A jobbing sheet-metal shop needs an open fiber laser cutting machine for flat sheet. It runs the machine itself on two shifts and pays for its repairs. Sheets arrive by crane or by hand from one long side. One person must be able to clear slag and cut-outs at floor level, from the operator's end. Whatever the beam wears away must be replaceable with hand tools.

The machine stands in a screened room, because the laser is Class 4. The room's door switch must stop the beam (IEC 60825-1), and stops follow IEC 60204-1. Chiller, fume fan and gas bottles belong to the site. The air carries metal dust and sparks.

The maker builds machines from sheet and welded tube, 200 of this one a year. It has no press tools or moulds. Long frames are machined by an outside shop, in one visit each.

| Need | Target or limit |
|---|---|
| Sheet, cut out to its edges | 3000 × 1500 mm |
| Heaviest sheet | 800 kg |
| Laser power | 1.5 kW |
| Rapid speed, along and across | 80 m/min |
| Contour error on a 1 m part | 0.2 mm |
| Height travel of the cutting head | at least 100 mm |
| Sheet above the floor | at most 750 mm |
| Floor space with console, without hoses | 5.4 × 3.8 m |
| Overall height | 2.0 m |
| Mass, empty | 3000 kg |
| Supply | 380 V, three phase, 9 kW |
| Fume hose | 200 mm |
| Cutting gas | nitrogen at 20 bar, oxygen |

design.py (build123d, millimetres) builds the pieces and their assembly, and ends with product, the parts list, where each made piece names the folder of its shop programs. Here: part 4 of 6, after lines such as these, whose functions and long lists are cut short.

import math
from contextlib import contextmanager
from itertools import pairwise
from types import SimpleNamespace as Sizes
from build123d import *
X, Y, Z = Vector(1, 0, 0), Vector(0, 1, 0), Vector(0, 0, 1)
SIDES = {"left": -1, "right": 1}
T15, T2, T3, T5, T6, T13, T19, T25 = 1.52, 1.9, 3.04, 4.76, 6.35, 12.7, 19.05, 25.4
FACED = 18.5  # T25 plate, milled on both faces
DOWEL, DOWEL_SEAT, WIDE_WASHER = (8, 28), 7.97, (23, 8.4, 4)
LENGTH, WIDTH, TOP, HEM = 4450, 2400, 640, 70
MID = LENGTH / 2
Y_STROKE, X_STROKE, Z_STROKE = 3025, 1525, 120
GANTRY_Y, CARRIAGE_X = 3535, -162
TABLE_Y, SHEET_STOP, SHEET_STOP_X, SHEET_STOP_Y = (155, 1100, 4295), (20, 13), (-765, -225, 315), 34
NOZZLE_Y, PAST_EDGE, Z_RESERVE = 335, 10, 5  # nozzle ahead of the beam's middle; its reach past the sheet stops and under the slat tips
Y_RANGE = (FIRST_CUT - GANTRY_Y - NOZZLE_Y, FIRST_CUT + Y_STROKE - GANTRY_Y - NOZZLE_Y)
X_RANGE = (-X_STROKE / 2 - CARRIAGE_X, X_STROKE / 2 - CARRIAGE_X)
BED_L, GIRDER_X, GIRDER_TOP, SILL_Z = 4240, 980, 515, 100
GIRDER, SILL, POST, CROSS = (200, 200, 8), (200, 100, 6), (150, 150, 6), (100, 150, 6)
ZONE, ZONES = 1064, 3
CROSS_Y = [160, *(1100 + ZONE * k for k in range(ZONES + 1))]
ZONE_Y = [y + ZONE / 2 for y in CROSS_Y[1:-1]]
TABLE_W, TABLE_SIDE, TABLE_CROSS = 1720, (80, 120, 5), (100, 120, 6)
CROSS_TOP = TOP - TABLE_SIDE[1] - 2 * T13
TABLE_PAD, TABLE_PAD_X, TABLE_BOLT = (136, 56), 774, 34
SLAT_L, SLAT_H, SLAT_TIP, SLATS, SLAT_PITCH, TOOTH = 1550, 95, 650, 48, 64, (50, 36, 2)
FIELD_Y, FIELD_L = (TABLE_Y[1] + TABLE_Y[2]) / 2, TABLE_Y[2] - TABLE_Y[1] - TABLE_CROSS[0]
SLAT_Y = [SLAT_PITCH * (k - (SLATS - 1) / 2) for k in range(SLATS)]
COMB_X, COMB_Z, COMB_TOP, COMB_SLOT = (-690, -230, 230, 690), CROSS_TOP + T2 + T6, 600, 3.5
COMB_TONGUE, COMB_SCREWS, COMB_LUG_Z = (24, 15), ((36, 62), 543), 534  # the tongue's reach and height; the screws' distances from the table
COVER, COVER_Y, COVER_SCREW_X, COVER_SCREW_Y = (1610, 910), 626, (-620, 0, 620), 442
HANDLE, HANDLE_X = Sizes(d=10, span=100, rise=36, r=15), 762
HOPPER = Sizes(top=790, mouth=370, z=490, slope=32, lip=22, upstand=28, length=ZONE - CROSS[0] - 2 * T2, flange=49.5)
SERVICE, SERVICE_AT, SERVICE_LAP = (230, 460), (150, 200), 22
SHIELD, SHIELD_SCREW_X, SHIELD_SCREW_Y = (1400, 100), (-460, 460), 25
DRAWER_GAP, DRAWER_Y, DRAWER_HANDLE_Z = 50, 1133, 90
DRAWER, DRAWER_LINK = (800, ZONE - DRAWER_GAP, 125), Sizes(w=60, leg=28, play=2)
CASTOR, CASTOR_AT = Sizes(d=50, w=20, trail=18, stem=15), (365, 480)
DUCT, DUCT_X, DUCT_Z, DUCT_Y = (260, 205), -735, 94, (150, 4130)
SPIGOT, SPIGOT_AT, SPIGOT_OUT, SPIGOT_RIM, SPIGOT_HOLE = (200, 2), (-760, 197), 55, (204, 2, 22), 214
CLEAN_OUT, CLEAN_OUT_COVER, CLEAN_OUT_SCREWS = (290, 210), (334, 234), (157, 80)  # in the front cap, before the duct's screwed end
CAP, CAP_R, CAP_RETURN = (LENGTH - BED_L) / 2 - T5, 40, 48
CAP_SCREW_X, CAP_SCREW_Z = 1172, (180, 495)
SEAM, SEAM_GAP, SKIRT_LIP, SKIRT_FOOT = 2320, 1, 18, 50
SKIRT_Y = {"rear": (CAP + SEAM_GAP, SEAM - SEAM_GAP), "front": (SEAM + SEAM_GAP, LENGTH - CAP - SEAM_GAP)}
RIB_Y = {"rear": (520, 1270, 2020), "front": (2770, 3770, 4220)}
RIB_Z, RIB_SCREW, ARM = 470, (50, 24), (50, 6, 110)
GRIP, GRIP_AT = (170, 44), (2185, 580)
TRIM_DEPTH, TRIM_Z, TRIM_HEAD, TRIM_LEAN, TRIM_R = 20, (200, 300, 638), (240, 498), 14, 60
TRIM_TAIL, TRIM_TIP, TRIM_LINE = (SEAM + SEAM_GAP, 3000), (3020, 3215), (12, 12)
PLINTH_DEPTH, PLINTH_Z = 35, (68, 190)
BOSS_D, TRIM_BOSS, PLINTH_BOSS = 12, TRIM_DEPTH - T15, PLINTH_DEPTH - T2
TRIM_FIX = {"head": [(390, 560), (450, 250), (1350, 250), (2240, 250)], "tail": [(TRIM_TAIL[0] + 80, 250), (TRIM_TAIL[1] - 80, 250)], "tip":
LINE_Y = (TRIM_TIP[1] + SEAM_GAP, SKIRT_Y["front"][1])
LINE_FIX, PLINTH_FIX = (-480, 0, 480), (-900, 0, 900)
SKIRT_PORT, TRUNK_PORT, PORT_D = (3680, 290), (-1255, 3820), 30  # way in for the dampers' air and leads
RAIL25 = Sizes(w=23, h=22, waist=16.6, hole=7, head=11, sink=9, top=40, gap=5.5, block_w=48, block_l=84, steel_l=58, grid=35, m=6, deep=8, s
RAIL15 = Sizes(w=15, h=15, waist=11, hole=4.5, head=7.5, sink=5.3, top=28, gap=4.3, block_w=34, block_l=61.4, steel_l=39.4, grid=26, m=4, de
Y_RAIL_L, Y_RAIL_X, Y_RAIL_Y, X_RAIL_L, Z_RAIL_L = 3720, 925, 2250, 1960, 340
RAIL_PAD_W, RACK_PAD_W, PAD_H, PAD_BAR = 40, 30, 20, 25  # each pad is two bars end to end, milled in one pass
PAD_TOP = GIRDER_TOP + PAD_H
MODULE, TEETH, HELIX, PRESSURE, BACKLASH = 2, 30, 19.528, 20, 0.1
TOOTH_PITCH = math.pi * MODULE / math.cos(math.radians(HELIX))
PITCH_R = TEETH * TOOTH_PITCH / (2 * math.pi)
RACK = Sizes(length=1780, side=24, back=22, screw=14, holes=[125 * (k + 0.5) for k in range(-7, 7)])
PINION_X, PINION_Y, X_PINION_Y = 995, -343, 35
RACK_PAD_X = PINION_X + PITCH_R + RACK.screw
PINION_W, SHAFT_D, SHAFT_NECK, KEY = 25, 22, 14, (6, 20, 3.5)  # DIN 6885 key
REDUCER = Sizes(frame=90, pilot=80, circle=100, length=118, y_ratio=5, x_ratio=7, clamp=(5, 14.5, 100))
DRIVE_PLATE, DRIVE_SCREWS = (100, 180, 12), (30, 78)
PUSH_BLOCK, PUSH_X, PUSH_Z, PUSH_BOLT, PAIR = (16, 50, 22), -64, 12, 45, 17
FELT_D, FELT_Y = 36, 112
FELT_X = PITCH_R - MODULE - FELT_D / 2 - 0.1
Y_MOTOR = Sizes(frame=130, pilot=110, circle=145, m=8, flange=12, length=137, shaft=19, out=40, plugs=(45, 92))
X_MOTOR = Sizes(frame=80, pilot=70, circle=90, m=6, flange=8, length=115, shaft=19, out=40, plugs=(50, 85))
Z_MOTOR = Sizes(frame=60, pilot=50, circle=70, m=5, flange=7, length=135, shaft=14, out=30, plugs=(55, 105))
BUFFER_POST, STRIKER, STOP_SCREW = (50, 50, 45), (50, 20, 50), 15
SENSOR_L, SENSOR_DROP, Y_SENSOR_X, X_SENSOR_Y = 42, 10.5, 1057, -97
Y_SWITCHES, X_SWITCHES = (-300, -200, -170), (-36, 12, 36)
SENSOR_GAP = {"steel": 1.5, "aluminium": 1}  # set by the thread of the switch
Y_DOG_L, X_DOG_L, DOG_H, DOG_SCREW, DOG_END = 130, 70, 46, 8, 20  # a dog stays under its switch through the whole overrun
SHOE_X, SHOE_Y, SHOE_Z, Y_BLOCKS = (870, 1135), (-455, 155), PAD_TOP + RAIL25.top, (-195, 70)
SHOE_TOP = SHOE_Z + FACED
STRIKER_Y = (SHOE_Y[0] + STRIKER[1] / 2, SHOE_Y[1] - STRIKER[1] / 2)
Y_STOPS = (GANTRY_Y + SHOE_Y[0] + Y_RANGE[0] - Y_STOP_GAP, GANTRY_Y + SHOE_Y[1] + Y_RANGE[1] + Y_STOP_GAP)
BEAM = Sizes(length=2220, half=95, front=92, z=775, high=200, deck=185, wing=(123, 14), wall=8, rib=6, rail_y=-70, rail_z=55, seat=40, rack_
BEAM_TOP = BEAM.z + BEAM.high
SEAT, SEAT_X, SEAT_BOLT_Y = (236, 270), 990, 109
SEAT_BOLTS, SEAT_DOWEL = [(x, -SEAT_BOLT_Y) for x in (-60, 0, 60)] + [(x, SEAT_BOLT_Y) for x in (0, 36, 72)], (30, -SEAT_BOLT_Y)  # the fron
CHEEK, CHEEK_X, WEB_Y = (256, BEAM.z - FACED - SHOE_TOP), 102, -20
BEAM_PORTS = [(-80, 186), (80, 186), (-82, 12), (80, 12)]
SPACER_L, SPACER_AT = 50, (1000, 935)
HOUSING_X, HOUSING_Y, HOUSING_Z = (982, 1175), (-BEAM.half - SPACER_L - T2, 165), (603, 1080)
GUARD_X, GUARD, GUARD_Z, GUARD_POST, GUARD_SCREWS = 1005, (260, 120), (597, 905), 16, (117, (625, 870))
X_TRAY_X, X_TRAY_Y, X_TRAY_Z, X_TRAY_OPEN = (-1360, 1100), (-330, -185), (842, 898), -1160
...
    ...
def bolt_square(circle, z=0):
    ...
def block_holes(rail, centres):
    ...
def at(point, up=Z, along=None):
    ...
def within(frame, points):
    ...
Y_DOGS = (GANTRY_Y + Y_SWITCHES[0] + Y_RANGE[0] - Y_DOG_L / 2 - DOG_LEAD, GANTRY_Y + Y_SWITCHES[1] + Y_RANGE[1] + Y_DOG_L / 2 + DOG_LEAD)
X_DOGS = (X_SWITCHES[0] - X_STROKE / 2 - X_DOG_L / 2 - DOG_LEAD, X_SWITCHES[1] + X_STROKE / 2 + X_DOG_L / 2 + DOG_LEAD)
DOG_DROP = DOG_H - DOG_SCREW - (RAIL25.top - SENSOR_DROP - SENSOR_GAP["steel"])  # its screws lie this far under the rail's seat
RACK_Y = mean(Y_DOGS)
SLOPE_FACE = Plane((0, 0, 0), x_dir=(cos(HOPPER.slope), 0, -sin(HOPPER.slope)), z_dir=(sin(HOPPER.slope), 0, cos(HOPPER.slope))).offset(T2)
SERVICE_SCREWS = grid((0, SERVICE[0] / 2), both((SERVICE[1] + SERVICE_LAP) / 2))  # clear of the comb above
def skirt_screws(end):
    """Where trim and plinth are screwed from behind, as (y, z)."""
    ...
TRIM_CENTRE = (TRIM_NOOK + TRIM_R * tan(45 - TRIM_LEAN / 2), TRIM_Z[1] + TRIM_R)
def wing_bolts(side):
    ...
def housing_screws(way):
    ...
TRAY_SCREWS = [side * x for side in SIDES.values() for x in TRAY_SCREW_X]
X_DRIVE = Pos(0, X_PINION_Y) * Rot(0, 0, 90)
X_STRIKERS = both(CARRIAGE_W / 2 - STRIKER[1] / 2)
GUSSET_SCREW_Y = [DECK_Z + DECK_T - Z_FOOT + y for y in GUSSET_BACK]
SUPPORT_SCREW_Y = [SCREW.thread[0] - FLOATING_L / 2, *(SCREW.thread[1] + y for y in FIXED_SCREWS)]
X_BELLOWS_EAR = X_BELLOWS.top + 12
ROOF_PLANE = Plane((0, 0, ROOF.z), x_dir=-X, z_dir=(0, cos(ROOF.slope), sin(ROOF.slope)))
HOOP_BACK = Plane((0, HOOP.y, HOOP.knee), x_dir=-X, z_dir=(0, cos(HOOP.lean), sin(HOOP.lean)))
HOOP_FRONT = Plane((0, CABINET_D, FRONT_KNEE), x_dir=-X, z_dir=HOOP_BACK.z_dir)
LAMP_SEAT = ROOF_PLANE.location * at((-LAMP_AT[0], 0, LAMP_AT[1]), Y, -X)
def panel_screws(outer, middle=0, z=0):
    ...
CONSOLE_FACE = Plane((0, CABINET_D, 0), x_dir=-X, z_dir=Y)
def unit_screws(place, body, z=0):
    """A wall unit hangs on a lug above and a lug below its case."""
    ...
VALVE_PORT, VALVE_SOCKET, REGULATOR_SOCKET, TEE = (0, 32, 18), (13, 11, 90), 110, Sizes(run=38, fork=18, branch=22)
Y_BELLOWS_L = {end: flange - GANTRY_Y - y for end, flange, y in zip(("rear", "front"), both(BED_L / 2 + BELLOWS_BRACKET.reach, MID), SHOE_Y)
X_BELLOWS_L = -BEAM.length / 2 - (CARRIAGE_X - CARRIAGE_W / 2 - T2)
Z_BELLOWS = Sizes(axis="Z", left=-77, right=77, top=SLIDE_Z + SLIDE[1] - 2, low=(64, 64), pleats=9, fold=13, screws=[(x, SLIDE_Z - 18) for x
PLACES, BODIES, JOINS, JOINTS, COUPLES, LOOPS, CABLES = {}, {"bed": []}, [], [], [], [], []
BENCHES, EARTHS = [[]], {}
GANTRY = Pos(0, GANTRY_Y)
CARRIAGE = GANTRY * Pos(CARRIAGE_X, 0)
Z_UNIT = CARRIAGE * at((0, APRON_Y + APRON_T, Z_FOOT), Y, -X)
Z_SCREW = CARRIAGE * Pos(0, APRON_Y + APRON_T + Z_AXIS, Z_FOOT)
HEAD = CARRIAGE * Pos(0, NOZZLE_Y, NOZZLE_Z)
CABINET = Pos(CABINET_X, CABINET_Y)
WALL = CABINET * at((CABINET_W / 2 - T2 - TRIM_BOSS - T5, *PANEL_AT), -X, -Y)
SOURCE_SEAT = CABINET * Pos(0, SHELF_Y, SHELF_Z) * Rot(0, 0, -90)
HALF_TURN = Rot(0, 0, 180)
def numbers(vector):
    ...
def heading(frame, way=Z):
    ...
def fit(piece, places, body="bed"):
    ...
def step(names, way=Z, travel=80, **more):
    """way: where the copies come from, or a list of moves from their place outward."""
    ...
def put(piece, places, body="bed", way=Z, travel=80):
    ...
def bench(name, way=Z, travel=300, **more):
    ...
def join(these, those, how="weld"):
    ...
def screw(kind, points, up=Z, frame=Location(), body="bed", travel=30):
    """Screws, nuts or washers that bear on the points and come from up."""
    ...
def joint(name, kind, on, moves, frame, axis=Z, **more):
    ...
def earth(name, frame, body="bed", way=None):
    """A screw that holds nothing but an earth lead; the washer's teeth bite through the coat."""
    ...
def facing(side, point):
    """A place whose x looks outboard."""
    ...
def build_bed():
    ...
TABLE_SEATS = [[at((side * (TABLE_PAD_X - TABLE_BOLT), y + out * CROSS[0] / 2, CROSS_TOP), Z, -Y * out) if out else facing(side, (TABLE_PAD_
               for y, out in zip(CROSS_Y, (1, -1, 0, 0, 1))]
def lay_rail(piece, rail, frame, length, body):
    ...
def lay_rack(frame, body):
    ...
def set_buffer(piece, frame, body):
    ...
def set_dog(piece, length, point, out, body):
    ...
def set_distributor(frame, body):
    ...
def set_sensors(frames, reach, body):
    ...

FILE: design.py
def fit_reducer(name, axis, frame, thickness, body, rack, felt_y):
    """The reducer, its plate, pinion, push screw and felt wheel; frame lies under the carrying plate, with x toward the rack."""
    rack_name, rack_frame = rack
    turning = f"{name} pinion"
    step(fit(f"{axis} reducer case", frame, body) + (output := fit(f"{axis} reducer output", frame, turning)) + (hub := fit(f"{axis} reducer input", frame, f"{name} rotor")))
    put("Drive plate", frame * Pos(Z=-DRIVE_PLATE[2]), body, -Z)
    screw("Cap screw M6x16", bolt_square(REDUCER.circle, 7 - DRIVE_PLATE[2]), -Z, frame, body)
    screw("Wide washer", grid(*map(both, DRIVE_SCREWS), thickness), frame=frame, body=body)
    screw("Cap screw M8x35", grid(*map(both, DRIVE_SCREWS), thickness + WIDE_WASHER[2]), frame=frame, body=body, travel=40)
    along = (rack_frame.inverse() * frame).position.Y
    level = RAIL25.top - SHAFT_NECK - PINION_W - RACK.side / 2
    clocked = frame * Rot(0, 0, math.degrees(((TOOTH_PITCH / 2 - along) % TOOTH_PITCH + level * tan(HELIX)) / PITCH_R))
    PLACES[f"{axis} reducer output"][-1] = clocked
    put("Pinion key", clocked, turning, heading(clocked, X), 12)
    pinion = put("Pinion", clocked * Pos(Z=-SHAFT_NECK - PINION_W), turning, -Z)
    screw("Pinion washer", [(0, 0, -SHAFT_NECK - PINION_W)], -Z, frame, turning)
    screw("Cap screw M8x20", [(0, 0, -SHAFT_NECK - PINION_W - T5)], -Z, frame, turning)
    put("Felt wheel", frame * Pos(FELT_X, felt_y), body, -Z)
    with bench(f"{name} push screw", travel=30):
        put("Push block", frame * Pos(PUSH_X, 0, thickness), body)
        screw("Nut M8", [(PUSH_X - PUSH_BLOCK[0] / 2, 0, thickness + PUSH_Z)], -X, frame, body)
        screw("Push bolt", [(-REDUCER.frame / 2 - PUSH_BOLT, 0, thickness + PUSH_Z)], -X, frame, body, 50)
    screw("Cap screw M6x35", grid(PUSH_X, both(PAIR), thickness + PUSH_BLOCK[2]), frame=frame, body=body, travel=35)
    joint(turning, "hinge", body, turning, frame)
    joint(f"{name} rotor", "hinge", body, f"{name} rotor", frame * Pos(Z=REDUCER.length))
    sense = -heading(frame, Y).dot(Y if axis == "Y" else X)
    COUPLES.append({"follows": turning, "drive": axis.lower(), "ratio": sense * math.degrees(1 / PITCH_R), "between": [pinion[0], rack_name], "unit": True})
    COUPLES.append({"follows": f"{name} rotor", "drive": turning, "ratio": REDUCER.y_ratio if axis == "Y" else REDUCER.x_ratio, "between": hub + output, "unit": True})


def fit_motor(axis, motor, frame, body, turning, hub, screws):
    step(fit(f"{axis} motor stator", frame, body) + join(fit(f"{axis} motor rotor", frame, turning), [hub], "clamp"))
    screw(screws, bolt_square(motor.circle, motor.flange), frame=frame, body=body)
    if "reducer" in hub:
        screw("Cap screw M5x16", [REDUCER.clamp], X, PLACES[f"{axis} reducer input"][-1], turning, 85)


def fit_bellows(name, b, frame, length, plate, fixed, moving, way=Z):
    """The cloth is bonded to a flange, which is screwed to the plate at its far end."""
    out = math.copysign(1, length)
    flange = fit(f"{b.axis} bellows flange", frame * Pos(Y=length - out * BELLOWS_FRAME / 2), fixed)
    step(join(fit(f"{name} bellows", frame, moving), flange, "glue") + flange, way, 300)
    screw("Button screw M5x10", [(x, length + out * plate, z) for x, z in b.screws], Y * out, frame, fixed)

def build_gantry():
    for k, (hand, side) in enumerate(SIDES.items(), 1):
        lay_rail("Y rail", RAIL25, at((side * Y_RAIL_X, Y_RAIL_Y, PAD_TOP), Z, Y), Y_RAIL_L, "bed")
        racks = [lay_rack(facing(side, (PINION_X + PITCH_R, y, PAD_TOP)), "bed") for y in both(RACK.length / 2, RACK_Y)]
        for y, way in zip(Y_BLOCKS, (Y, -Y)):
            put("Guide block 25", GANTRY * at((side * Y_RAIL_X, y, PAD_TOP), Z, way), "gantry", [Y * (Y_RAIL_Y + Y_RAIL_L / 2 + 50 - GANTRY_Y - y), Z * 100])
        for y, way, dog in zip(Y_STOPS, (1, -1), Y_DOGS):
            set_buffer("Buffer", at((side * GIRDER_X, y, GIRDER_TOP), Z, X * way), "bed")
            set_dog("Limit dog", Y_DOG_L, (side * (RACK_PAD_X + RACK_PAD_W / 2), dog, PAD_TOP - DOG_DROP), X * side, "bed")
        drive = GANTRY * facing(side, (PINION_X, PINION_Y, SHOE_Z))
        with bench(f"{hand} end seat", [-X * side * 8, Z * 300]):
            shoe = put("Gantry shoe", GANTRY * at((side * GIRDER_X, 0, SHOE_Z if side > 0 else SHOE_TOP), Z * side, X * side), "gantry")
            web = join(put("Upright web", GANTRY * Pos(side * SEAT_X, WEB_Y, SHOE_TOP), "gantry"), shoe)
            cheeks = join(put("Upright cheek", [GANTRY * Pos(x, 0, SHOE_TOP) for x in both(CHEEK_X, side * SEAT_X)], "gantry", travel=200), shoe + web)
            join(put("Beam seat", GANTRY * at((side * SEAT_X, 0, BEAM.z - FACED * (side > 0)), Z * side, X * side), "gantry"), cheeks + web)
            fit_reducer(f"y {hand}", "Y", drive, FACED, "gantry", racks[1], side * FELT_Y)
            posts = grid(both(GUARD_SCREWS[0], side * GUARD_X), GANTRY_Y + SHOE_Y[0] + T2 + GUARD_POST / 2, SHOE_TOP)
            put("Guard post", posts, "gantry")
            screw("Cap screw M6x30", [(x, y, SHOE_Z) for x, y, _ in posts], -Z, body="gantry")
        screw("Cap screw M6x25", block_holes(RAIL25, grid(side * Y_RAIL_X, Y_BLOCKS, SHOE_TOP)), frame=GANTRY, body="gantry", travel=220)
        fit_motor("Y", Y_MOTOR, drive * Pos(Z=REDUCER.length), "gantry", f"y {hand} rotor", f"Y reducer input-{k}", "Cap screw M8x25")
        # rear limit, front limit and home on the left; a second home switch on the right squares the gantry
        set_sensors([GANTRY * Pos(side * Y_SENSOR_X, y, SHOE_Z - SENSOR_DROP) for y in (Y_SWITCHES[2:] if side > 0 else Y_SWITCHES)], SENSOR_DROP + FACED, "gantry")
        put("Striker", within(GANTRY, grid(side * GIRDER_X, STRIKER_Y[0], SHOE_Z)), "gantry", -Y)
        put("Striker", within(GANTRY, grid(side * GIRDER_X, STRIKER_Y[1], SHOE_Z)), "gantry", Y)
        screw("Cap screw M10x35", grid(both(STOP_SCREW, side * GIRDER_X), STRIKER_Y, SHOE_TOP), frame=GANTRY, body="gantry", travel=40)
        set_distributor(GANTRY * facing(side, (*SHOE_METER_AT, SHOE_TOP)), "gantry")
        for (end, length), y, tab in zip(Y_BELLOWS_L.items(), SHOE_Y, STRIKER_Y):
            fit_bellows(end.title(), Y_BELLOWS, GANTRY * Pos(side * GIRDER_X, y), length, T3, "bed", "gantry")
            screw("Button screw M5x10", grid(both(BELLOWS_TAB_X, side * GIRDER_X), GANTRY_Y + tab, Y_BELLOWS.top), body="gantry")
    put("Junction box", GANTRY_JUNCTION, "gantry")
    screw("Button screw M4x8", grid(both(SENSOR_BOX_SCREWS), 0, 3), frame=GANTRY_JUNCTION, body="gantry")
    earth("gantry", GANTRY * Pos(-EARTH_AT["gantry"][0], EARTH_AT["gantry"][1], SHOE_TOP), "gantry")
    beam = GANTRY * Pos(Z=BEAM.z)
    with bench("beam"):
        name = put("Beam", beam, "gantry")
        lay_rail("X rail", RAIL25, beam * Pos(0, BEAM.rail_y, BEAM.high), X_RAIL_L, "gantry")
        lay_rail("X rail", RAIL25, beam * at((0, BEAM.half, BEAM.rail_z), Y), X_RAIL_L, "gantry")
        rack = lay_rack(beam * at((0, X_PINION_Y + PITCH_R, BEAM.high), Z, Y), "gantry")
        for side, dog in zip(SIDES.values(), X_DOGS):
            set_buffer("X buffer", beam * at((side * X_STOP, 0, BEAM.deck), Z, Y * side), "gantry")
            set_dog("X limit dog", X_DOG_L, (dog, GANTRY_Y - BEAM.half, BEAM_TOP - DOG_DROP), -Y, "gantry")
    screw("Cap screw M10x30", wing_bolts(-1) + wing_bolts(1), frame=beam, body="gantry", travel=40)
    join(put("Dowel", within(beam, grid(both(SEAT_X + SEAT_DOWEL[0]), SEAT_DOWEL[1], BEAM.wing[1] - DOWEL[1])), "gantry"), name, "press")
    return rack


GANTRY_JUNCTION = GANTRY * Pos(-SENSOR_BOX_AT[0], SENSOR_BOX_AT[1], SHOE_TOP)
BOX_FLOOR = CARRIAGE * Pos(Z=BOX_Z[0] + T2)
AMPLIFIER = HEAD * at((HEAD_W / 2, 0, mean(AMPLIFIER_Z)), X)
PUMP = GANTRY * at((-BEAM.length / 2 - T3, 0, PUMP_Z), -X, -Y)


def build_carriage(rack):
    deck, apron = CARRIAGE * Pos(Z=DECK_Z), Z_UNIT * Pos(Z=-APRON_T)
    for x, way in zip(X_BLOCKS, (X, -X)):
        put("Guide block 25", [CARRIAGE * at((x, BEAM.rail_y, BEAM_TOP), Z, way), CARRIAGE * at((x, BEAM.half, BEAM.z + BEAM.rail_z), Y, way)], "carriage", X, 1400)
    put("Carriage apron", apron, "carriage", Y)
    screw("Cap screw M6x25", block_holes(RAIL25, grid(X_BLOCKS, BEAM.z + BEAM.rail_z - Z_FOOT, APRON_T - 7)), frame=apron, body="carriage")
    with bench("carriage deck", [-Y * 8, Z * 300]):
        name = put("Carriage deck", deck, "carriage")
        put("Carriage gusset", deck * at((GUSSET[2] / 2, APRON_Y + APRON_T, DECK_T), -X, -Y), "carriage")
        screw("Cap screw M6x30", grid(0, [APRON_Y + APRON_T - y for y in GUSSET_FOOT]), -Z, deck, "carriage")
        fit_reducer("x", "X", deck * X_DRIVE, DECK_T, "carriage", rack, FELT_Y)
        put("Striker", [deck * at((x, 0, 0), Z, Y) for x in X_STRIKERS], "carriage", -Z)
        screw("Cap screw M10x35", grid(X_STRIKERS, both(STOP_SCREW), DECK_T), frame=deck, body="carriage", travel=40)
        set_distributor(deck * Pos(*DECK_METER_AT, DECK_T), "carriage")
    join(put("Dowel", within(deck, grid(APRON_DOWEL_X, APRON_Y + APRON_T / 2, -10)), "carriage"), name, "press")
    screw("Cap screw M6x20", block_holes(RAIL25, grid(X_BLOCKS, BEAM.rail_y, DECK_T - 7)), frame=deck, body="carriage")
    screw("Cap screw M8x25", grid(APRON_SCREW_X, APRON_Y + APRON_T / 2, DECK_T - 9), frame=deck, body="carriage", travel=40)
    set_sensors([deck * Pos(x, X_SENSOR_Y, -SENSOR_DROP) for x in X_SWITCHES], SENSOR_DROP + DECK_T, "carriage")
    fit_motor("X", X_MOTOR, deck * Pos(0, X_PINION_Y, REDUCER.length), "carriage", "x rotor", "X reducer input-1", "Cap screw M6x20")
    for piece, side in zip(("Left beam end plate", "Beam end plate"), SIDES.values()):
        end = GANTRY * Pos(side * BEAM.length / 2, 0, BEAM.z)
        put(piece, end, "gantry", X * side)
        screw("Plate grommet", [(0, *OIL_WAY)], X * side, end, "gantry")
        screw("Cap screw M6x16", [(side * T3, y, z) for y, z in BEAM_PORTS], X * side, end, "gantry")
    put("Oil pump", PUMP, "gantry", -X)
    screw("Button screw M5x10", grid(both(PUMP_SCREWS), 0, 3), frame=PUMP, body="gantry")


def build_z_unit():
    (low, top), front = SCREW.thread, SLIDE_Z + SLIDE[1]
    put("Z body", Z_UNIT, "carriage", Y)
    screw("Cap screw M6x20", grid(*Z_BODY_SCREWS, Z_FLOOR - 7) + grid(0, GUSSET_SCREW_Y, Z_FLOOR - 7), frame=Z_UNIT, body="carriage")
    for x in both(Z_RAIL_X):
        lay_rail("Z rail", RAIL15, Z_UNIT * at((x, Z_RAIL_Y, Z_BODY[2]), Z, Y), Z_RAIL_L, "carriage")
    for y, way in zip(Z_BLOCKS, (Y, -Y)):
        put("Guide block 15", [Z_UNIT * at((x, y, Z_BODY[2]), Z, way) for x in both(Z_RAIL_X)], "slide", travel=250)
    with bench("ball screw", Y, 100):
        step(fit("Ball screw", Z_SCREW, "z rotor") + fit("Ball nut", Z_SCREW * Pos(Z=NUT_BLOCK_Y[1]), "slide"))
        put("Nut block", Z_SCREW * Pos(Z=NUT_BLOCK_Y[0]), "slide", -Z, 220)
        screw("Cap screw M5x20", bolt_square(BALL_NUT.circle, NUT_BLOCK_Y[1] + BALL_NUT.flange[1]), frame=Z_SCREW, body="slide")
        for kind, z, way, pad in (("Fixed", top, Z, top - Z_STOP[2]), ("Floating", low - FLOATING_L, -Z, low)):
            with bench(f"{kind.lower()} support", way, 80):
                support = step(fit(f"{kind} support", Z_SCREW * Pos(Z=z), "carriage") + fit(f"{kind} support ring", Z_SCREW * Pos(Z=z), "z rotor"))
                join(put("Z stop", Z_SCREW * Pos(Z=pad), "carriage", -way), support[:1], "glue")
        join(["Floating support ring-1"], ["Ball screw-1"], "press")  # a push fit with a circlip
        screw("Bearing nut", [(0, 0, top + FIXED_L + 1)], frame=Z_SCREW, body="z rotor")
        join(put("Coupling", Z_SCREW * Pos(Z=top + SCREW.journal[1]), "z rotor"), ["Ball screw-1"], "clamp")
    screw("Cap screw M5x50", grid(both(SUPPORT_X), SUPPORT_SCREW_Y, Z_FLOOR + SUPPORT[1] - 6), frame=Z_UNIT, body="carriage", travel=60)
    plate = Z_SCREW * Pos(Z=Z_BODY[1])
    put("Z motor plate", plate, "carriage")
    screw("Cap screw M6x20", grid(Z_END_SCREWS[0], [z - Z_AXIS for z in Z_END_SCREWS[1]], MOTOR_PLATE[2] - 7), frame=plate, body="carriage")
    fit_motor("Z", Z_MOTOR, plate * Pos(Z=MOTOR_PLATE[2]), "carriage", "z rotor", "Coupling-1", "Cap screw M5x20")
    put("Z slide", Z_UNIT * Pos(Z=SLIDE_Z), "slide", Y)
    screw("Cap screw M4x16", block_holes(RAIL15, grid(both(Z_RAIL_X), Z_BLOCKS, front - 4.2)), frame=Z_UNIT, body="slide")
    screw("Cap screw M6x20", grid(*NUT_BLOCK_SCREWS, front - 7), frame=Z_UNIT, body="slide")
    set_distributor(Z_UNIT * at((-SLIDE[0] / 2, SLIDE_METER_Y, SLIDE_Z + SLIDE[1] / 2), -X), "slide")
    put("Z foot plate", CARRIAGE * Pos(0, APRON_Y + APRON_T, Z_FOOT - Z_TAIL - T3), "carriage", Y, 120)
    screw("Cap screw M6x12", grid(Z_END_SCREWS[0], -Z_TAIL - T3, Z_END_SCREWS[1][0]), -Y, Z_UNIT, "carriage")
    fit_bellows("Z", Z_BELLOWS, Z_UNIT * Pos(Y=SLIDE_Y[0]), -SLIDE_Y[0] - Z_TAIL, T3, "carriage", "slide", Y)
    screw("Button screw M4x8", grid(Z_BELLOWS_X, SLIDE_Y[0] + Z_TAB_SCREW, front + 2), frame=Z_UNIT, body="slide")
    put("Z sensor strip", Z_UNIT * Pos(X=Z_BODY[0] / 2), "carriage", -X)
    screw("Button screw M5x10", grid(Z_BODY[0] / 2 + T3, *STRIP_SCREWS), X, Z_UNIT, "carriage")
    set_sensors(Z_SENSORS, Z_BODY[0] / 2 + T3 - Z_SENSOR_X, "carriage")
    put("Chain mast", CARRIAGE * Pos(0, NOZZLE_Y - HEAD_BACK, Z_FOOT + MAST_SCREWS[1]), "slide", Y)
    screw("Cap screw M6x16", grid(*MAST_SCREWS, front + T5), frame=Z_UNIT, body="slide")
    parts = {"Head body": (0,), "Lens": LENS_Z, "Cover glass": WINDOW_Z, "Window drawer": WINDOW_Z[:1], "Ceramic ring": (0,), "Lock ring": (0,), "Nozzle": (0,)}
    step([name for piece, levels in parts.items() for name in fit(piece, [HEAD * Pos(Z=z) for z in levels], "slide")], Y)
    screw("Cap screw M6x20", grid(HEAD_EARS[0], 10 - HEAD_BACK, HEAD_EARS[1]), Y, HEAD, "slide")
    step(fit("Fiber plug", HEAD * Pos(Z=HEAD_H), "slide") + fit("Fiber collar", HEAD * Pos(Z=HEAD_H), "slide"))
    put("Height amplifier", AMPLIFIER, "slide", X)
    screw("Button screw M4x8", grid(0, both(size(AMPLIFIER_Z) / 2), 3), frame=AMPLIFIER, body="slide")
    joint("z rotor", "hinge", "carriage", "z rotor", plate)
    COUPLES.append({"follows": "z rotor", "drive": "z", "ratio": -360 / SCREW.lead, "between": ["Ball screw-1", "Ball nut-1"], "unit": True})


Z_SENSOR_X = SLIDE[0] / 2 + SENSOR_GAP["aluminium"]
Z_SENSORS = [Z_UNIT * at((Z_SENSOR_X, y, SLIDE_Z + SLIDE[1] / 2), X) for y in Z_SENSOR_Y]


def hang_door(name, pivots, on, opened, reach, **more):
    for pivot in pivots:
        swung = pivot * Rot(0, 0, -opened)
        pair = step(fit("Fixed hinge leaf", pivot, on) + fit("Swinging hinge leaf", swung, name), heading(pivot * Rot(0, 0, -opened / 2), X))
        for frame, way, body in ((pivot, -1, on), (swung, 1, name)):
            screw("Button screw M4x8", grid(HINGE.t - HINGE.rise, way * HINGE.screw[0], both(HINGE.screw[1])), X, frame, body, 9)
    joint(name, "hinge", on, name, pivots[0], range=reach, holds_by=pair, **more)


def build_box():
    half = CARRIAGE_W / 2
    with bench("valve box", travel=650):
        floor = put("Box floor", CARRIAGE * Pos(Z=BOX_Z[0]), "carriage")
        sides = join(put("Left box side", CARRIAGE * Pos(X=-half - T2), "carriage", -X) + put("Right box side", CARRIAGE * Pos(X=half), "carriage", X), floor)
        join(put("Box rim", CARRIAGE * Pos(0, BOX_Y[0], mean(BOX_Z)), "carriage", -Y), floor + sides)
        join(put("Chain bracket", CARRIAGE * Pos(half, X_CHAIN.middle, X_CHAIN.end[1] - X_CHAIN.high / 2) * HALF_TURN, "carriage", -X), sides[1:])
        join(put("Door keeper", CARRIAGE * Pos(-half, BOX_Y[1] + DOOR_GAP + LATCH.y, LATCH.z), "carriage", X), sides[:1])
        for piece, spot in (("Gas regulator", REGULATOR_AT), ("Gas valve", VALVES_AT[0]), ("Junction box", JUNCTION_AT)):
            put(piece, BOX_FLOOR * Pos(*spot), "carriage", Y, 240)
        with bench("oxygen valve", Y, 240):
            put("Gas valve", BOX_FLOOR * Pos(*VALVES_AT[1]), "carriage")
            screw("Gas tee", [VALVE_PORT], Y, BOX_FLOOR * Pos(*VALVES_AT[1]), "carriage")
        screw("Button screw M4x8", [(u, y, 3) for x, y in (*VALVES_AT, REGULATOR_AT, JUNCTION_AT) for u in both(VALVE_SCREWS, x)], frame=BOX_FLOOR, body="carriage")
        earth("carriage", BOX_FLOOR * at(EARTH_AT["carriage"], Z, -Y), "carriage")
    for side in SIDES.values():
        screw("Button screw M5x10", [(side * (half + T2), y, z) for y, z in BOX_SCREWS], X * side, CARRIAGE, "carriage")
    lay_chain(X_CHAIN, "gantry", "carriage")
    with bench("box roof", travel=100):
        roof = put("Box roof", CARRIAGE * Pos(Z=BOX_Z[1]), "carriage")
        join(put("Chain bracket", CARRIAGE * at((0, Z_CHAIN.start[0] - Z_CHAIN.high / 2, BOX_Z[1] - T2), Y, -Z), "carriage", -Z), roof)
    for side in SIDES.values():
        screw("Button screw M4x8", grid(side * (half + T2), ROOF_SCREW_Y, BOX_Z[1] - ROOF_LIP + 9), X * side, CARRIAGE, "carriage")
    lay_chain(Z_CHAIN, "carriage", "slide")
    bellows = CARRIAGE * at((-half - T2, 0, 0), Z, -Y)
    fit_bellows("X", X_BELLOWS, bellows, X_BELLOWS_L, T3, "gantry", "carriage")
    screw("Button screw M4x10", grid(both(PAIR), -BELLOWS_FRAME, X_BELLOWS_EAR), -Y, bellows, "carriage")
    pivot = CARRIAGE * Pos(half + T2 + HINGE.rise, BOX_Y[1] + 1)
    door = pivot * Rot(0, 0, -DOOR_OPEN) * Pos(-half - T2 - HINGE.rise, 1)
    with bench("head door", Y):
        put("Head door", door, "head door")
        pane = door * at((0, DOOR_DEPTH, PANE_Z), Y)
        put("Door pane", pane, "head door", heading(pane))
        screw("Button screw M4x8", grid(both((PANE[0] - PANE_LAP) / 2), both((PANE[1] - PANE_LAP) / 2), PANE[2]), frame=pane, body="head door")
        latch = door * at((-half - T2, LATCH.y, LATCH.z), -X)
        step(fit("Latch body", latch, "head door") + fit("Latch pin", latch, "door latch"), heading(latch), 40)
        screw("Nut M12x1.5", [(0, 0, -T2)], -Z, latch, "head door")
    # The hinges' friction holds the door open at rest; shut, the latch takes the 8 N m of both axes speeding up
    hang_door("head door", [pivot * Pos(Z=z) for z in HINGE_Z], "carriage", DOOR_OPEN, [0, DOOR_OPEN], after={"door latch": LATCH.travel})
    joint("door latch", "slide", "head door", "door latch", latch, range=[0, LATCH.travel])


# A chain's frame stands at its first pivot, with x along the fixed run and z toward the inside of the bend
Y_CHAIN.frame, Y_CHAIN.goal, Y_CHAIN.way = at((Y_CHAIN.middle, *Y_CHAIN.start), Z, -Y), Vector(Y_CHAIN.middle, *Y_CHAIN.end), Y
X_CHAIN.frame, X_CHAIN.way = GANTRY * Pos(X_CHAIN.start[0], X_CHAIN.middle, X_CHAIN.start[1]), X
X_CHAIN.goal = Vector(X_CHAIN.end[0], GANTRY_Y + X_CHAIN.middle, X_CHAIN.end[1])
Z_CHAIN.frame, Z_CHAIN.goal, Z_CHAIN.way = CARRIAGE * at((0, *Z_CHAIN.start), Y, Z), CARRIAGE.position + Vector(0, *Z_CHAIN.end), Z


def chain_turns(chain, shift=0):
    """The angle at each pivot, and the middle of the bend, with the moving end shifted along its axis."""
    goal = (chain.frame.inverse() * Pos(chain.goal + chain.way * shift)).position
    radius = chain.pitch / math.radians(chain.turn)
    first, count = (chain.links - 180 / chain.turn + goal.X / chain.pitch) / 2, 170 / chain.turn
    for _ in range(60):
        bent = [min(max(k + 1 - first, 0), count) * chain.turn + max(k + 1 - first - count, 0) * chain.camber for k in range(chain.links)]
        run, rise = (chain.pitch * sum(map(f, bent)) for f in (cos, sin))
        first += (goal.X - run) / (2 * chain.pitch)
        count += 0.7 * (rise - goal.Z) * radius / ((chain.links - first - count) * chain.pitch**2)
    return [b - a for a, b in pairwise([0, *bent])], first + count / 2


def chain_links(chain):
    """The frames of the fixed anchor, the links and the moving anchor."""
    frames = [chain.frame * Pos(X=-chain.pitch)]
    for turn in chain_turns(chain)[0]:
        frames.append(frames[-1] * Pos(X=chain.pitch) * Rot(0, -turn, 0))
    return frames + [at(chain.goal, -heading(chain.frame), -heading(chain.frame, X)) * Rot(0, chain.tilt, 0)]


def link_names(chain):
    return [f"{chain.name.lower()} chain {k + 1}" for k in range(chain.links)]


def lay_chain(chain, fixed, moving, travel=15):
    frames, chain.bodies = chain_links(chain), [fixed, *link_names(chain), moving]
    frames[-1] *= Rot(180, 0, 0)
    for k, (frame, body) in enumerate(zip(frames, chain.bodies)):
        names = fit(f"{chain.name} chain {'link' if 0 < k <= chain.links else 'anchor'}", frame, body)
        BENCHES[-1].append({"put": names + (fit(f"{chain.name} chain pivots", frame, body) if k <= chain.links else []), "in_place": "opened"})  # bought linked, and laid in as one
    for frame, body in ((frames[0], fixed), (frames[-1], moving)):
        screw("Button screw M4x10", grid(chain.pitch / 2, both(ANCHOR_SCREW), ANCHOR_FLOOR - chain.high / 2), frame=frame, body=body, travel=travel)
    for k, turn in enumerate(chain_turns(chain)[0]):
        swing = {"range": [round(-1 - turn, 1), round(LINK_SWING - turn, 1)], "limp": k > 0}
        joint(chain.bodies[k + 1], "hinge", chain.bodies[k], chain.bodies[k + 1], frames[k + 1], -Y, **swing)
    LOOPS.append({"between": chain.bodies[-2:], "at": numbers(chain.goal), "axis": numbers(heading(chain.frame, Y))})


def build_x_tray():
    for side in SIDES.values():
        put("Tray stand", GANTRY * facing(side, (SHOE_X[1], mean(STAND_Y), SHOE_TOP)), "gantry")
        screw("Cap screw M6x12", grid(side * STAND_SCREWS[0], STAND_SCREWS[1], SHOE_TOP + T3), frame=GANTRY, body="gantry")
    with bench("x chain tray", travel=100):
        bar = put("Tray bar", GANTRY * Pos(0, TRAY_BAR_Y, X_TRAY_Z[0] - TRAY_BAR[1] / 2), "gantry")
        join(put("X chain tray", GANTRY * Pos(Z=X_TRAY_Z[0]), "gantry"), bar)
        screw("Tray grommet", grid(both(TRAY_PORT[0]), TRAY_PORT[1], X_TRAY_Z[0]), frame=GANTRY, body="gantry")
    screw("Cap screw M6x12", grid(TRAY_SCREWS, TRAY_BAR_Y, X_TRAY_Z[0] - TRAY_BAR[1] + TRAY_BAR[2]), frame=GANTRY, body="gantry", travel=60)


def cover_gantry():
    for hand, side in SIDES.items():
        housing = GANTRY * facing(side, (HOUSING_X[1], mean(HOUSING_Y), HOUSING_Z[0]))
        screw("Housing spacer", [(side * SPACER_AT[0], -BEAM.half, SPACER_AT[1])], -Y, GANTRY, "gantry")
        with bench(f"{hand} housing", X * side):
            shell = put("Beam housing" if side > 0 else "Pump housing", housing, "gantry")
            join(put("Housing lid", housing * Pos(Z=size(HOUSING_Z) - T2), "gantry"), shell)
            button = GANTRY * at((side * GANTRY_BUTTON[0], HOUSING_Y[1], GANTRY_BUTTON[1]), Y)
            put("Stop button", button, "gantry", Y, 30)
            put("Stop contacts", button * Pos(Z=-T2), "gantry", -Y, 30)
        for y, way in zip(HOUSING_Y, (-1, 1)):
            screw("Button screw M5x8", [(side * x, y, z) for x, z in housing_screws(way)], Y * way, GANTRY, "gantry")
        put("Motor guard", GANTRY * at((side * GUARD_X, SHOE_Y[0], GUARD_Z[0]), Y, -X), "gantry", -Y, 150)
        screw("Button screw M5x10", grid(both(GUARD_SCREWS[0], side * GUARD_X), SHOE_Y[0], GUARD_SCREWS[1]), -Y, GANTRY, "gantry")


def fit_handle(frame, thickness, body):
    put("Bow handle", frame, body, heading(frame))
    screw("Button screw M5x10", grid(both(HANDLE.span / 2), 0, -thickness), -Z, frame, body)


def build_table():
    for k, y in enumerate(ZONE_Y, 1):
        with bench(f"hopper {k}"):
            slopes = put("Hopper grille", (-HOPPER.top, y, HOPPER.z)) + put("Hopper slope", Pos(HOPPER.top, y, HOPPER.z) * HALF_TURN)
            ends = [join(put("Hopper end", at((0, y + way * (ZONE - CROSS[0]) / 2, HOPPER.z), Z, X * way), way=Y * way), slopes)[0] for way in (-1, 1)]
            face = Pos(-HOPPER.top, y, HOPPER.z) * SLOPE_FACE.location
            join(put("Intake hood", face, way=heading(face)), [slopes[0], ends[0]])
            put("Hopper hatch", face * Pos(*SERVICE_AT), way=heading(face))
            screw("Button screw M6x10", SERVICE_SCREWS, frame=face * Pos(*SERVICE_AT, T2))
    put("Heat shield", grid(0, CROSS_Y[1:], CROSS_TOP + T2))
    screw("Cap screw M6x16", grid(SHIELD_SCREW_X, [y for zone in ZONE_Y for y in both(ZONE / 2 - SHIELD_SCREW_Y, zone)], COMB_Z))
    level, seats = TOP - TABLE_SIDE[1] / 2, [seat for pair in TABLE_SEATS for seat in pair]
    with bench("table"):
        sides = put("Table side", grid(both((TABLE_W - TABLE_SIDE[0]) / 2), MID, level))
        rear, front = join(put("Table end", [Pos(0, TABLE_Y[0], level), Pos(0, TABLE_Y[2], level) * Rot(180, 0, 0)], travel=150), sides)
        tie = join(put("Table tie", (0, TABLE_Y[1], level), travel=150), sides)
        join(put("Comb fork", grid(COMB_X, TABLE_Y[1], CROSS_TOP + T13), way=-Z), tie)
        join(put("Comb lug", [(x + math.copysign((T5 + T6) / 2, x), FIELD_Y + FIELD_L / 2, COMB_LUG_Z) for x in COMB_X], way=-Y), [front])
        for lug, carried in zip(put("Table lug", [seat * Pos(Z=T13) for seat in seats], way=-Z), [rear] * 2 + tie * 2 + sides * 2 + [front] * 2):
            join([lug], [carried])
    put("Cap screw M12x25", [seat * Pos(-TABLE_BOLT, 0, 2 * T13) for seat in seats])
    put("Slat comb", grid(COMB_X, FIELD_Y, COMB_Z), way=[Y * (COMB_TONGUE[0] + 1), Z * 150])
    for x in COMB_X:
        screw("Cap screw M6x12", grid(x - math.copysign(T5 / 2, x), [FIELD_Y + FIELD_L / 2 - y for y in COMB_SCREWS[0]], COMB_SCREWS[1]), X * -math.copysign(1, x))
    screw("Sheet stop", grid(SHEET_STOP_X, TABLE_Y[1] + SHEET_STOP_Y, TOP))  # they keep a sheet off the cover plate; it is cut where it lies on the slats, and the head finds its edges
    slats = put("Slat", [Pos(0, FIELD_Y + y, SLAT_TIP - SLAT_H) * Rot(0, 0, 180 * (k % 2)) for k, y in enumerate(SLAT_Y)])
    join(slats, [f"Slat comb-{k + 1}" for k in range(len(COMB_X))], "rests")
    with bench("cover plate"):
        put("Cover plate", (0, COVER_Y, TOP))
        for x in both(HANDLE_X):
            fit_handle(at((x, COVER_Y, TOP + T3), Z, Y), T3, "bed")
    screw("Button screw M6x10", grid(COVER_SCREW_X, both(COVER_SCREW_Y, COVER_Y), TOP + T3))


def fit_trim(name, piece, place, spots, side, boss="Short boss"):
    """A pan with bosses welded in, which is screwed on from behind the skirt."""
    reach = WIDTH / 2 + (TRIM_BOSS if boss == "Short boss" else PLINTH_BOSS)
    with bench(name, X * side, 60):
        trim = put(piece, place)
        join(put(boss, [at((side * reach, y, z), -X * side) for y, z in spots], way=-X * side), trim)
        if spots is TRIM_FIX["head"]:
            join(put("Trim fillet", at((min(side * reach, side * WIDTH / 2), *TRIM_CENTRE), X), way=-X * side), trim)

def build_skirts():
    for piece, frame in (("Rear cap", Location()), ("Front cap", Pos(Y=LENGTH) * HALF_TURN)):
        with bench(piece.lower(), heading(frame, -Y)):
            cap = put(piece, frame)
            join(put("Cap lid", frame * Pos(Z=TOP)), cap)
        screw("Cap screw M6x12", grid(both(CAP_SCREW_X), CAP + T5, CAP_SCREW_Z), Y, frame)
    hatch = at((DUCT_X, LENGTH, SPIGOT_AT[1]), Y)
    put("Duct hatch", hatch, way=Y)
    screw("Button screw M5x8", grid(*map(both, CLEAN_OUT_SCREWS), T2), frame=hatch)
    for hand, side in SIDES.items():
        skin, face = side * WIDTH / 2, side * (WIDTH / 2 + TRIM_DEPTH)
        for end, span in SKIRT_Y.items():
            ribs = [at((skin - side * T2, y, RIB_Z), Y * side, -X * side) for y in RIB_Y[end]]
            with bench(f"{hand} {end} skirt", [Z * 20, X * side * 300]):
                skirt = put(f"{hand.title()} {end} skirt", (skin, mean(span), 0))
                join(put("Skirt rib", ribs, way=-X * side), skirt)  # spot welds
                if end == "rear":
                    fit_trim(f"{hand} trim", f"{hand.title()} trim", at((face, 0, 0), X), TRIM_FIX["head"], side)
                    join(put("Grip", at((skin, *GRIP_AT), X * side), way=X * side), skirt, "snap")
                else:
                    for part, stretch in (("tail", TRIM_TAIL), ("tip", TRIM_TIP)):
                        fit_trim(f"{hand} trim {part}", f"Trim {part}", at((face, mean(stretch), mean(TRIM_Z)), -X * side), TRIM_FIX[part], side)
                    put("Trim line", at((skin + side * TRIM_LINE[0], mean(LINE_Y), TRIM_Z[0] + TRIM_LINE[1] / 2), -X * side), way=X * side)
                foot = at((skin + side * PLINTH_DEPTH, mean(span), mean(PLINTH_Z)), -X * side)
                fit_trim(f"{hand} {end} plinth", f"{end.title()} plinth", foot, [(mean(span) + y, mean(PLINTH_Z)) for y in PLINTH_FIX], side, "Long boss")
                screw("Button screw M5x8", [(skin - side * T2, y, z) for y, z in skirt_screws(end)], -X * side)
            put("Cap screw M6x10", [rib * at((RIB_SCREW[0], T2, RIB_SCREW[1]), Y) for rib in ribs])
    for piece, span in (("Y chain tray", Y_TRAY_Y[:2]), ("Cable trunk", Y_TRAY_Y[1:])):
        put(piece, (mean(Y_TRAY_X), mean(span), Y_TRAY_Z), way=-X, travel=250)
    screw("Button screw M5x8", grid(OUTRIGGER_SCREW, OUTRIGGER_Y, Y_TRAY_Z + T2))
    screw("Round grommet", [(*TRUNK_PORT, Y_TRAY_Z)])
    screw("Round grommet", [(T2 - WIDTH / 2, *SKIRT_PORT)], -X)
    for piece, x in zip(("Water bulkhead", "Water bulkhead", "Gas bulkhead", "Gas bulkhead", "Bulkhead fitting"), INLET_X):
        screw(piece, [(x, INLET_Y, Y_TRAY_Z + INLET_Z)], Y)
    screw("Nut M16x1.5", grid(INLET_X, INLET_Y - T2, Y_TRAY_Z + INLET_Z), -Y)
    for name, piece in WATCHED.items():
        screw(piece, [(INLETS[name], INLET_Y - LINE_SWITCH.seat, Y_TRAY_Z + INLET_Z)], -Y)


INLET_Y = Y_TRAY_Y[2] - SEAM_GAP / 2
WATCHED = {"water out": "Flow switch", "nitrogen": "Pressure switch", "oxygen": "Pressure switch"}


def build_drawers():
    """A cart under each hopper. They stand on the floor between the tracks and roll right out, one after the other."""
    (_, length, depth), way_out = DRAWER, LENGTH - DRAWER_Y
    frames = [Pos(0, DRAWER_Y + length / 2 + k * ZONE, HEM) for k in range(ZONES)]
    links = [frame * Pos(0, ZONE / 2, depth) for frame in frames[:-1]]
    with bench("scrap drawers", Y, way_out + 50):
        for k, frame in enumerate(frames, 1):
            body = f"drawer {k}"
            with bench(body):
                put("Scrap drawer", frame, body)
                put("Castor", within(frame, grid(*map(both, CASTOR_AT))), body, -Z, 30)
                screw("Nut M10", grid(*map(both, CASTOR_AT), T2), frame=frame, body=body)
                fit_handle(frame * at((0, length / 2, DRAWER_HANDLE_Z), Y), T2, body)
        for k, link in enumerate(links, 1):
            put("Drawer link", link, f"drawer link {k}")
    for k, frame in enumerate(frames, 1):
        ahead = {"after": {f"drawer {n}": way_out for n in range(ZONES, k, -1)}} if k < ZONES else {}
        joint(f"drawer {k}", "slide", "bed", f"drawer {k}", frame, Y, range=[0, way_out], loose=True, **ahead)
    for k, link in enumerate(links, 1):
        joint(f"drawer link {k}", "slide", f"drawer {k}", f"drawer link {k}", link, range=[0, DRAWER_LINK.leg + 5], loose=True)


def by_the_hatch(piece, places, *first):
    """Parts that go in through the cabinet's hatch, before or behind the shelf."""
    for place in places:
        _, y, z = sum(first, place.position - CABINET.position)
        lane = SHELF_Y + math.copysign(SHELF_W / 2 + 90, y - SHELF_Y)
        put(piece, place, way=[*first, Y * (lane - y), Z * (mean(HATCH_Z) - z), Y * (SHELF_Y - lane), -X * CABINET_W])


def build_cabinet():
    half, face = CABINET_W / 2, CABINET * CONSOLE_FACE.location
    with bench("cabinet", -X, 500):
        floor = put("Cabinet floor", CABINET * at((0, 0, CABINET_FLOOR), -Z, -X))
        sides = join(put("Left cabinet side", CABINET * Pos(X=-half), way=-X) + put("Right cabinet side", CABINET * Pos(X=half - T2), way=X), floor)
        rebate = CABINET * at((LOCK_L - half, mean(HATCH_Y), mean(HATCH_Z)), -X)
        door_frame = join(put("Door frame", rebate, way=X), sides[:1])
        front = join(put("Console front", CABINET, way=Y), floor + sides)
        bearer = join(put("Shelf bearer", CABINET * Pos(BEARER_X, (CABINET_D - T2) / 2, SHELF_Z - T3 - BEARER[1] / 2), way=-Y), front)
        join(put("Hinge post", CABINET * at((T2 - half + BEARER[1] / 2, HINGE_POST_Y, mean((CABINET_FLOOR, HATCH_Z[1]))), Z, Y), travel=1400), floor + sides[:1] + bearer)
        shelf = join(put("Source shelf", CABINET * Pos(0, SHELF_Y, SHELF_Z)), bearer + sides[1:])
        with bench("drip tray", -Y, 400):
            tray = join(put("Drip tray", CABINET * Pos(Z=DRIP_TRAY.z)), shelf + sides[1:])
            join(put("Drain stub", CABINET * Pos(*DRAIN_AT, DRIP_TRAY.z), way=-Z), tray)
        join(screw("Short boss", grid(*map(both, PANEL_SCREWS), -T5 - TRIM_BOSS), frame=WALL), sides[1:])
        roof = join(put("Cabinet roof", CABINET, way=HOOP_BACK.y_dir, travel=300), sides)
        join(put("Cabinet back", CABINET * Pos(Z=CABINET_Z), way=-Y), floor + sides + bearer + roof)
        put("Console back", CABINET * HOOP_BACK.location, way=HOOP_BACK.y_dir, travel=120)
        for side in SIDES.values():
            screw("Button screw M4x8", grid(side * half, (CONSOLE_SCREW[0], CONSOLE_SCREW[0] + 24), CONSOLE_SCREW[1]), X * side, CABINET * HOOP_BACK.location)
        with bench("console hoop", Z, 1500):
            hoop = put("Console hoop", CABINET)
            for side in SIDES.values():
                join(screw("Short boss", [(side * (half + TRIM_BOSS), y, z) for y, z in HOOP_FIX], -X * side, CABINET), hoop)
            join(put("Rear hoop rim", CABINET, way=-HOOP_BACK.z_dir) + put("Front hoop rim", CABINET, way=Y), hoop)
        for side in SIDES.values():
            by_the_hatch("Button screw M5x8", [CABINET * at((side * (half - T2), y, z), -X * side) for y, z in HOOP_FIX], -X * side * 300)
        screw("Nut M12", grid(*CABINET_FEET, CABINET_FLOOR - T3), -Z, CABINET)
        put("Cabinet foot", within(CABINET, grid(*CABINET_FEET)), way=-Z)
        by_the_hatch("Nut M12", [CABINET * Pos(p) for p in grid(*CABINET_FEET, CABINET_FLOOR)], Z * 30)
        with bench("switch panel", [-X * 100, -Y * 40, -X * CABINET_W]):
            put("Mounting panel", WALL)
            for piece, (spot, body) in [*(("Servo drive", ((x, DRIVES_Y), SERVO_DRIVE)) for x in DRIVES_X), *MODULES.items()]:
                put(piece, WALL * Pos(*spot), way=-X)
                screw("Button screw M4x8", unit_screws(spot, body, 3), frame=WALL)
            screw("Wire duct", grid(0, WIRE_DUCT_Y), frame=WALL)
            rail = screw("DIN rail", [(0, DIN_Y, 0)], frame=WALL)
            screw("Button screw M4x8", grid(RAIL_SCREW_X, WIRE_DUCT_Y, 2) + grid(RAIL_SCREW_X, DIN_Y, 1), frame=WALL)
            for piece, (x, _) in DIN_UNITS.items():
                join(screw(piece, [(x, DIN_Y, 0)], frame=WALL), rail, "snap")
            board = WALL * Pos(*BOARD_AT)
            screw("Standoff", grid(*BOARD_SCREWS), frame=board)
            screw("Relay board", [(0, 0, BOARD_LIFT)], frame=board)
            screw("Cap screw M3x6", grid(*BOARD_SCREWS, BOARD_LIFT + BOARD[2]), frame=board)
            earth("panel", WALL * Pos(*EARTH_AT["panel"]))
        earth("floor", PLACES["Cabinet floor"][0] * at(EARTH_AT["floor"], -Z, -Y), way=[Z * 100, -X * CABINET_W])
        screw("Button screw M5x10", grid(*map(both, PANEL_SCREWS)), frame=WALL)
        put("Laser source", SOURCE_SEAT, way=-X, travel=650)
        put("Button screw M5x10", within(SOURCE_SEAT, grid(*map(both, SOURCE_SCREWS), 3)), way=[Z * (SOURCE[2] + 15), -X * CABINET_W])
        for piece, frame, outer in (("Touch screen", CABINET * HOOP_FRONT.location * Pos(Y=SCREEN_AT), SCREEN), ("Cabinet cooler", face * Pos(Y=COOLER_Z), COOLER)):
            put(piece, frame, way=heading(frame), travel=200)
            screw("Button screw M4x8", panel_screws(outer, z=4), frame=frame)
        for piece, x in BUTTON_X.items():
            screw(piece, [(x, BUTTON_Z, 0)], frame=face)
            by_the_hatch(f"{piece.split()[0]} contacts", [face * Pos(x, BUTTON_Z, -T2)], -Y * 200)
        screw("Signal lamp", [(0, 0, 0)], frame=CABINET * LAMP_SEAT)
        by_the_hatch("Nut M16x1.5", [CABINET * LAMP_SEAT * at((0, 0, -T2), -Z)], -ROOF_PLANE.y_dir * 220, -X * LAMP_AT[0])
        screw("Mains gland", [(-half, *MAINS_AT)], -X, CABINET)
        by_the_hatch("Gland nut", [CABINET * at((T2 - half, *MAINS_AT), X)], X * 60)
        for spot in (PLANT_AT, INTERLOCK_AT):
            screw("Signal gland", [(-half, *spot)], -X, CABINET)
            by_the_hatch("Nut M16x1.5", [CABINET * at((T2 - half, *spot), X)], X * 60)
        screw("Hose gland", grid(-half, *WATER_AT), -X, CABINET)
        by_the_hatch("Gland nut", [CABINET * at(p, X) for p in grid(T2 - half, *WATER_AT)], X * 150)
        by_the_hatch("Hose gland", [CABINET * Pos(*DRAIN_AT, CABINET_FLOOR)], Z * 15, -X * 300)
        screw("Gland nut", [(*DRAIN_AT, CABINET_FLOOR - T3)], -Z, CABINET)
        join(put("Door seal", rebate * Pos(Z=T2), way=-X), door_frame, "glue")
    bolts = both(ENTRY_BOLT, CABINET_Y + ENTRY_Y), Y_TRAY_Z + INLET_Z + 20
    screw("Cap screw M8x12", grid(Y_TRAY_X[0] + T2, *bolts), X)
    by_the_hatch("Nut M8", [at(p, -X) for p in grid(Y_TRAY_X[0] - T2, *bolts)], -X * 300)
    entry = CABINET * at((half - T2, ENTRY_Y, ENTRY_Z), X)
    by_the_hatch("Entry grommet", [entry], -X * 300)
    screw("Button screw M4x8", grid(*map(both, ENTRY_SCREWS), T2), frame=entry)
    plate = fit("Strap plate", CABINET * at((T2 - half + STRAP.t, STRAP.y, STRAP.door_z), X), "cabinet door")
    step(fit("Door strap", CABINET * Pos(T2 - half, STRAP.y)) + plate, -X)
    put("Button screw M5x8", CABINET * Pos(STRAP.shelf_x, STRAP.y, SHELF_Z + STRAP.t), way=[Z * 30, Y * 40, -X * 200])
    lock = CABINET * at((-half, HATCH_Y[0] + LOCK_IN, mean(HATCH_Z)), -X)
    pivots = [CABINET * Pos(-half - HINGE.rise, HATCH_Y[1] - 1, z) * HALF_TURN for z in HATCH_HINGE_Z]
    with bench("cabinet door", [Y * 16, -X * 100], turn={"at": numbers((CABINET * Pos(LOCK_L - half, HATCH_Y[0] + DOOR_FRAME.lap)).position), "axis": [0, 0, 1], "angle": 2.4}):
        leaf = CABINET * at((-half, mean(HATCH_Y), mean(HATCH_Z)), X)
        door = put("Cabinet door", leaf, "cabinet door", -X)
        join(screw("Short boss", [(*EARTH_AT["door"], T2)], frame=leaf, body="cabinet door"), door)
        earth("door", leaf * at((*EARTH_AT["door"], T2 + TRIM_BOSS), Z, -Y), "cabinet door")
        pair = step(fit("Lock body", lock, "cabinet door") + fit("Lock knob", lock, "cabinet lock"), -X, 40)
        screw("Lock nut", [(0, 0, -T2)], -Z, lock, "cabinet door")
        put("Lock tongue", lock, "cabinet lock", X)
        screw("Button screw M4x8", [(0, 0, -LOCK_L - 3)], -Z, lock, "cabinet lock")
    hang_door("cabinet door", pivots, "bed", 0, [-HATCH_OPEN, 0], after={"cabinet lock": 90})
    screw("Button screw M5x10", [(-half, STRAP.y, STRAP.door_z)], -X, CABINET, "cabinet door")
    joint("cabinet lock", "hinge", "cabinet door", "cabinet lock", lock, range=[0, 90], holds_by=pair)


def build():
    joint("y", "slide", "bed", "gantry", GANTRY * Pos(Z=SHOE_Z), Y, range=Y_RANGE)
    joint("x", "slide", "gantry", "carriage", CARRIAGE * Pos(Z=DECK_Z), X, range=X_RANGE)
    joint("z", "slide", "carriage", "slide", Z_UNIT * Pos(0, mean(Z_BLOCKS), SLIDE_Z), Y, range=[-Z_STROKE, 0])
    build_bed()
    build_table()
    rack = build_gantry()
    build_x_tray()
    build_carriage(rack)
    build_z_unit()
    build_box()
    cover_gantry()
    build_skirts()
    lay_chain(Y_CHAIN, "bed", "gantry", 2 * Y_TRAY_H)
    build_drawers()
    build_cabinet()


# Cables and hoses

ORANGE, GREEN, GREY, YELLOW, BLUE, RED, BLACK = "orange rubber", "green rubber", "grey rubber", "yellow rubber", "#2f7fe0 plastic", "red rubber", "black rubber"
EARTH_LEAD = (5, "#9bbf2a rubber")  # 6 mm2, green and yellow
FIBER_R, LAYER = 100, 10
# What runs through the chains, side by side toward the fiber's lane, as (diameter, finish, deck); deck 1 lies uppermost in the X tray.
# With 10% of play on cables and 20% on hoses, the X chain's decks need 53 and 50 of their 63.
# Every cutting-gas line is PA12 tube, 8 x 5 or 6 x 3.5, for 40 bar, in compression unions.
GANTRY_LINES = {"right motor": (9, ORANGE, -1), "right encoder": (6, GREEN, -1), "left motor": (9, ORANGE, -1), "left encoder": (6, GREEN, -1), "gantry signals": (7, GREY, 1), "stop": (6, RED, 1)}
CARRIAGE_LINES = {"x motor": (9, ORANGE, -1), "z motor": (10, ORANGE, -1), "carriage signals": (7, GREY, -1), "x encoder": (6, GREEN, -1), "z encoder": (6, GREEN, -1), "focus": (6, BLACK, -1),
                  "earth": (*EARTH_LEAD, 1), "water in": (6, BLUE, 1), "water out": (6, RED, 1), "height": (5, GREY, 1), "nitrogen": (8, BLACK, 1), "oxygen": (8, BLUE, 1), "regulator": (5, GREY, 1),
                  "fiber": (7, YELLOW, 0)}
OIL_MAIN, OIL_FEED = (4, "clear"), (3, "clear")
Z_LANES = {"water out": -25, "water in": -17.5, "gas": -9, "fiber": 0, "focus": 9, "height": 17, "oil": 25}
ENTRY_LINES = {name: line[0] for name, line in (GANTRY_LINES | CARRIAGE_LINES).items()} | {"bed earth": EARTH_LEAD[0]}
ENTRY_LINES |= dict.fromkeys([*(f"damper {k + 1}" for k in range(ZONES)), *(f"{name} switch" for name in WATCHED)], 4)
WELL, CHEEK_HOLE = BEAM.length / 2 + 30, SHOE_TOP + CHEEK[1] / 2  # lines drop inside a housing, and leave it through the upright


def lanes(chain, lines):
    half = chain.wide / 2 - LINK_WALL
    places = {"fiber": chain.fiber * (half - FIBER_LANE / 2)}
    for deck in (-1, 1):
        row = {name: d for name, (d, _, level) in lines.items() if level == deck}
        edge, play = -half, (2 * half - FIBER_LANE - DIVIDER[1] - sum(row.values())) / len(row)
        for name, d in row.items():
            places[name], edge = chain.fiber * (edge + (d + play) / 2), edge + d + play
    return places


Y_LANES, X_LANES = lanes(Y_CHAIN, GANTRY_LINES | CARRIAGE_LINES), lanes(X_CHAIN, {"oil": (*OIL_MAIN, -1)} | CARRIAGE_LINES)
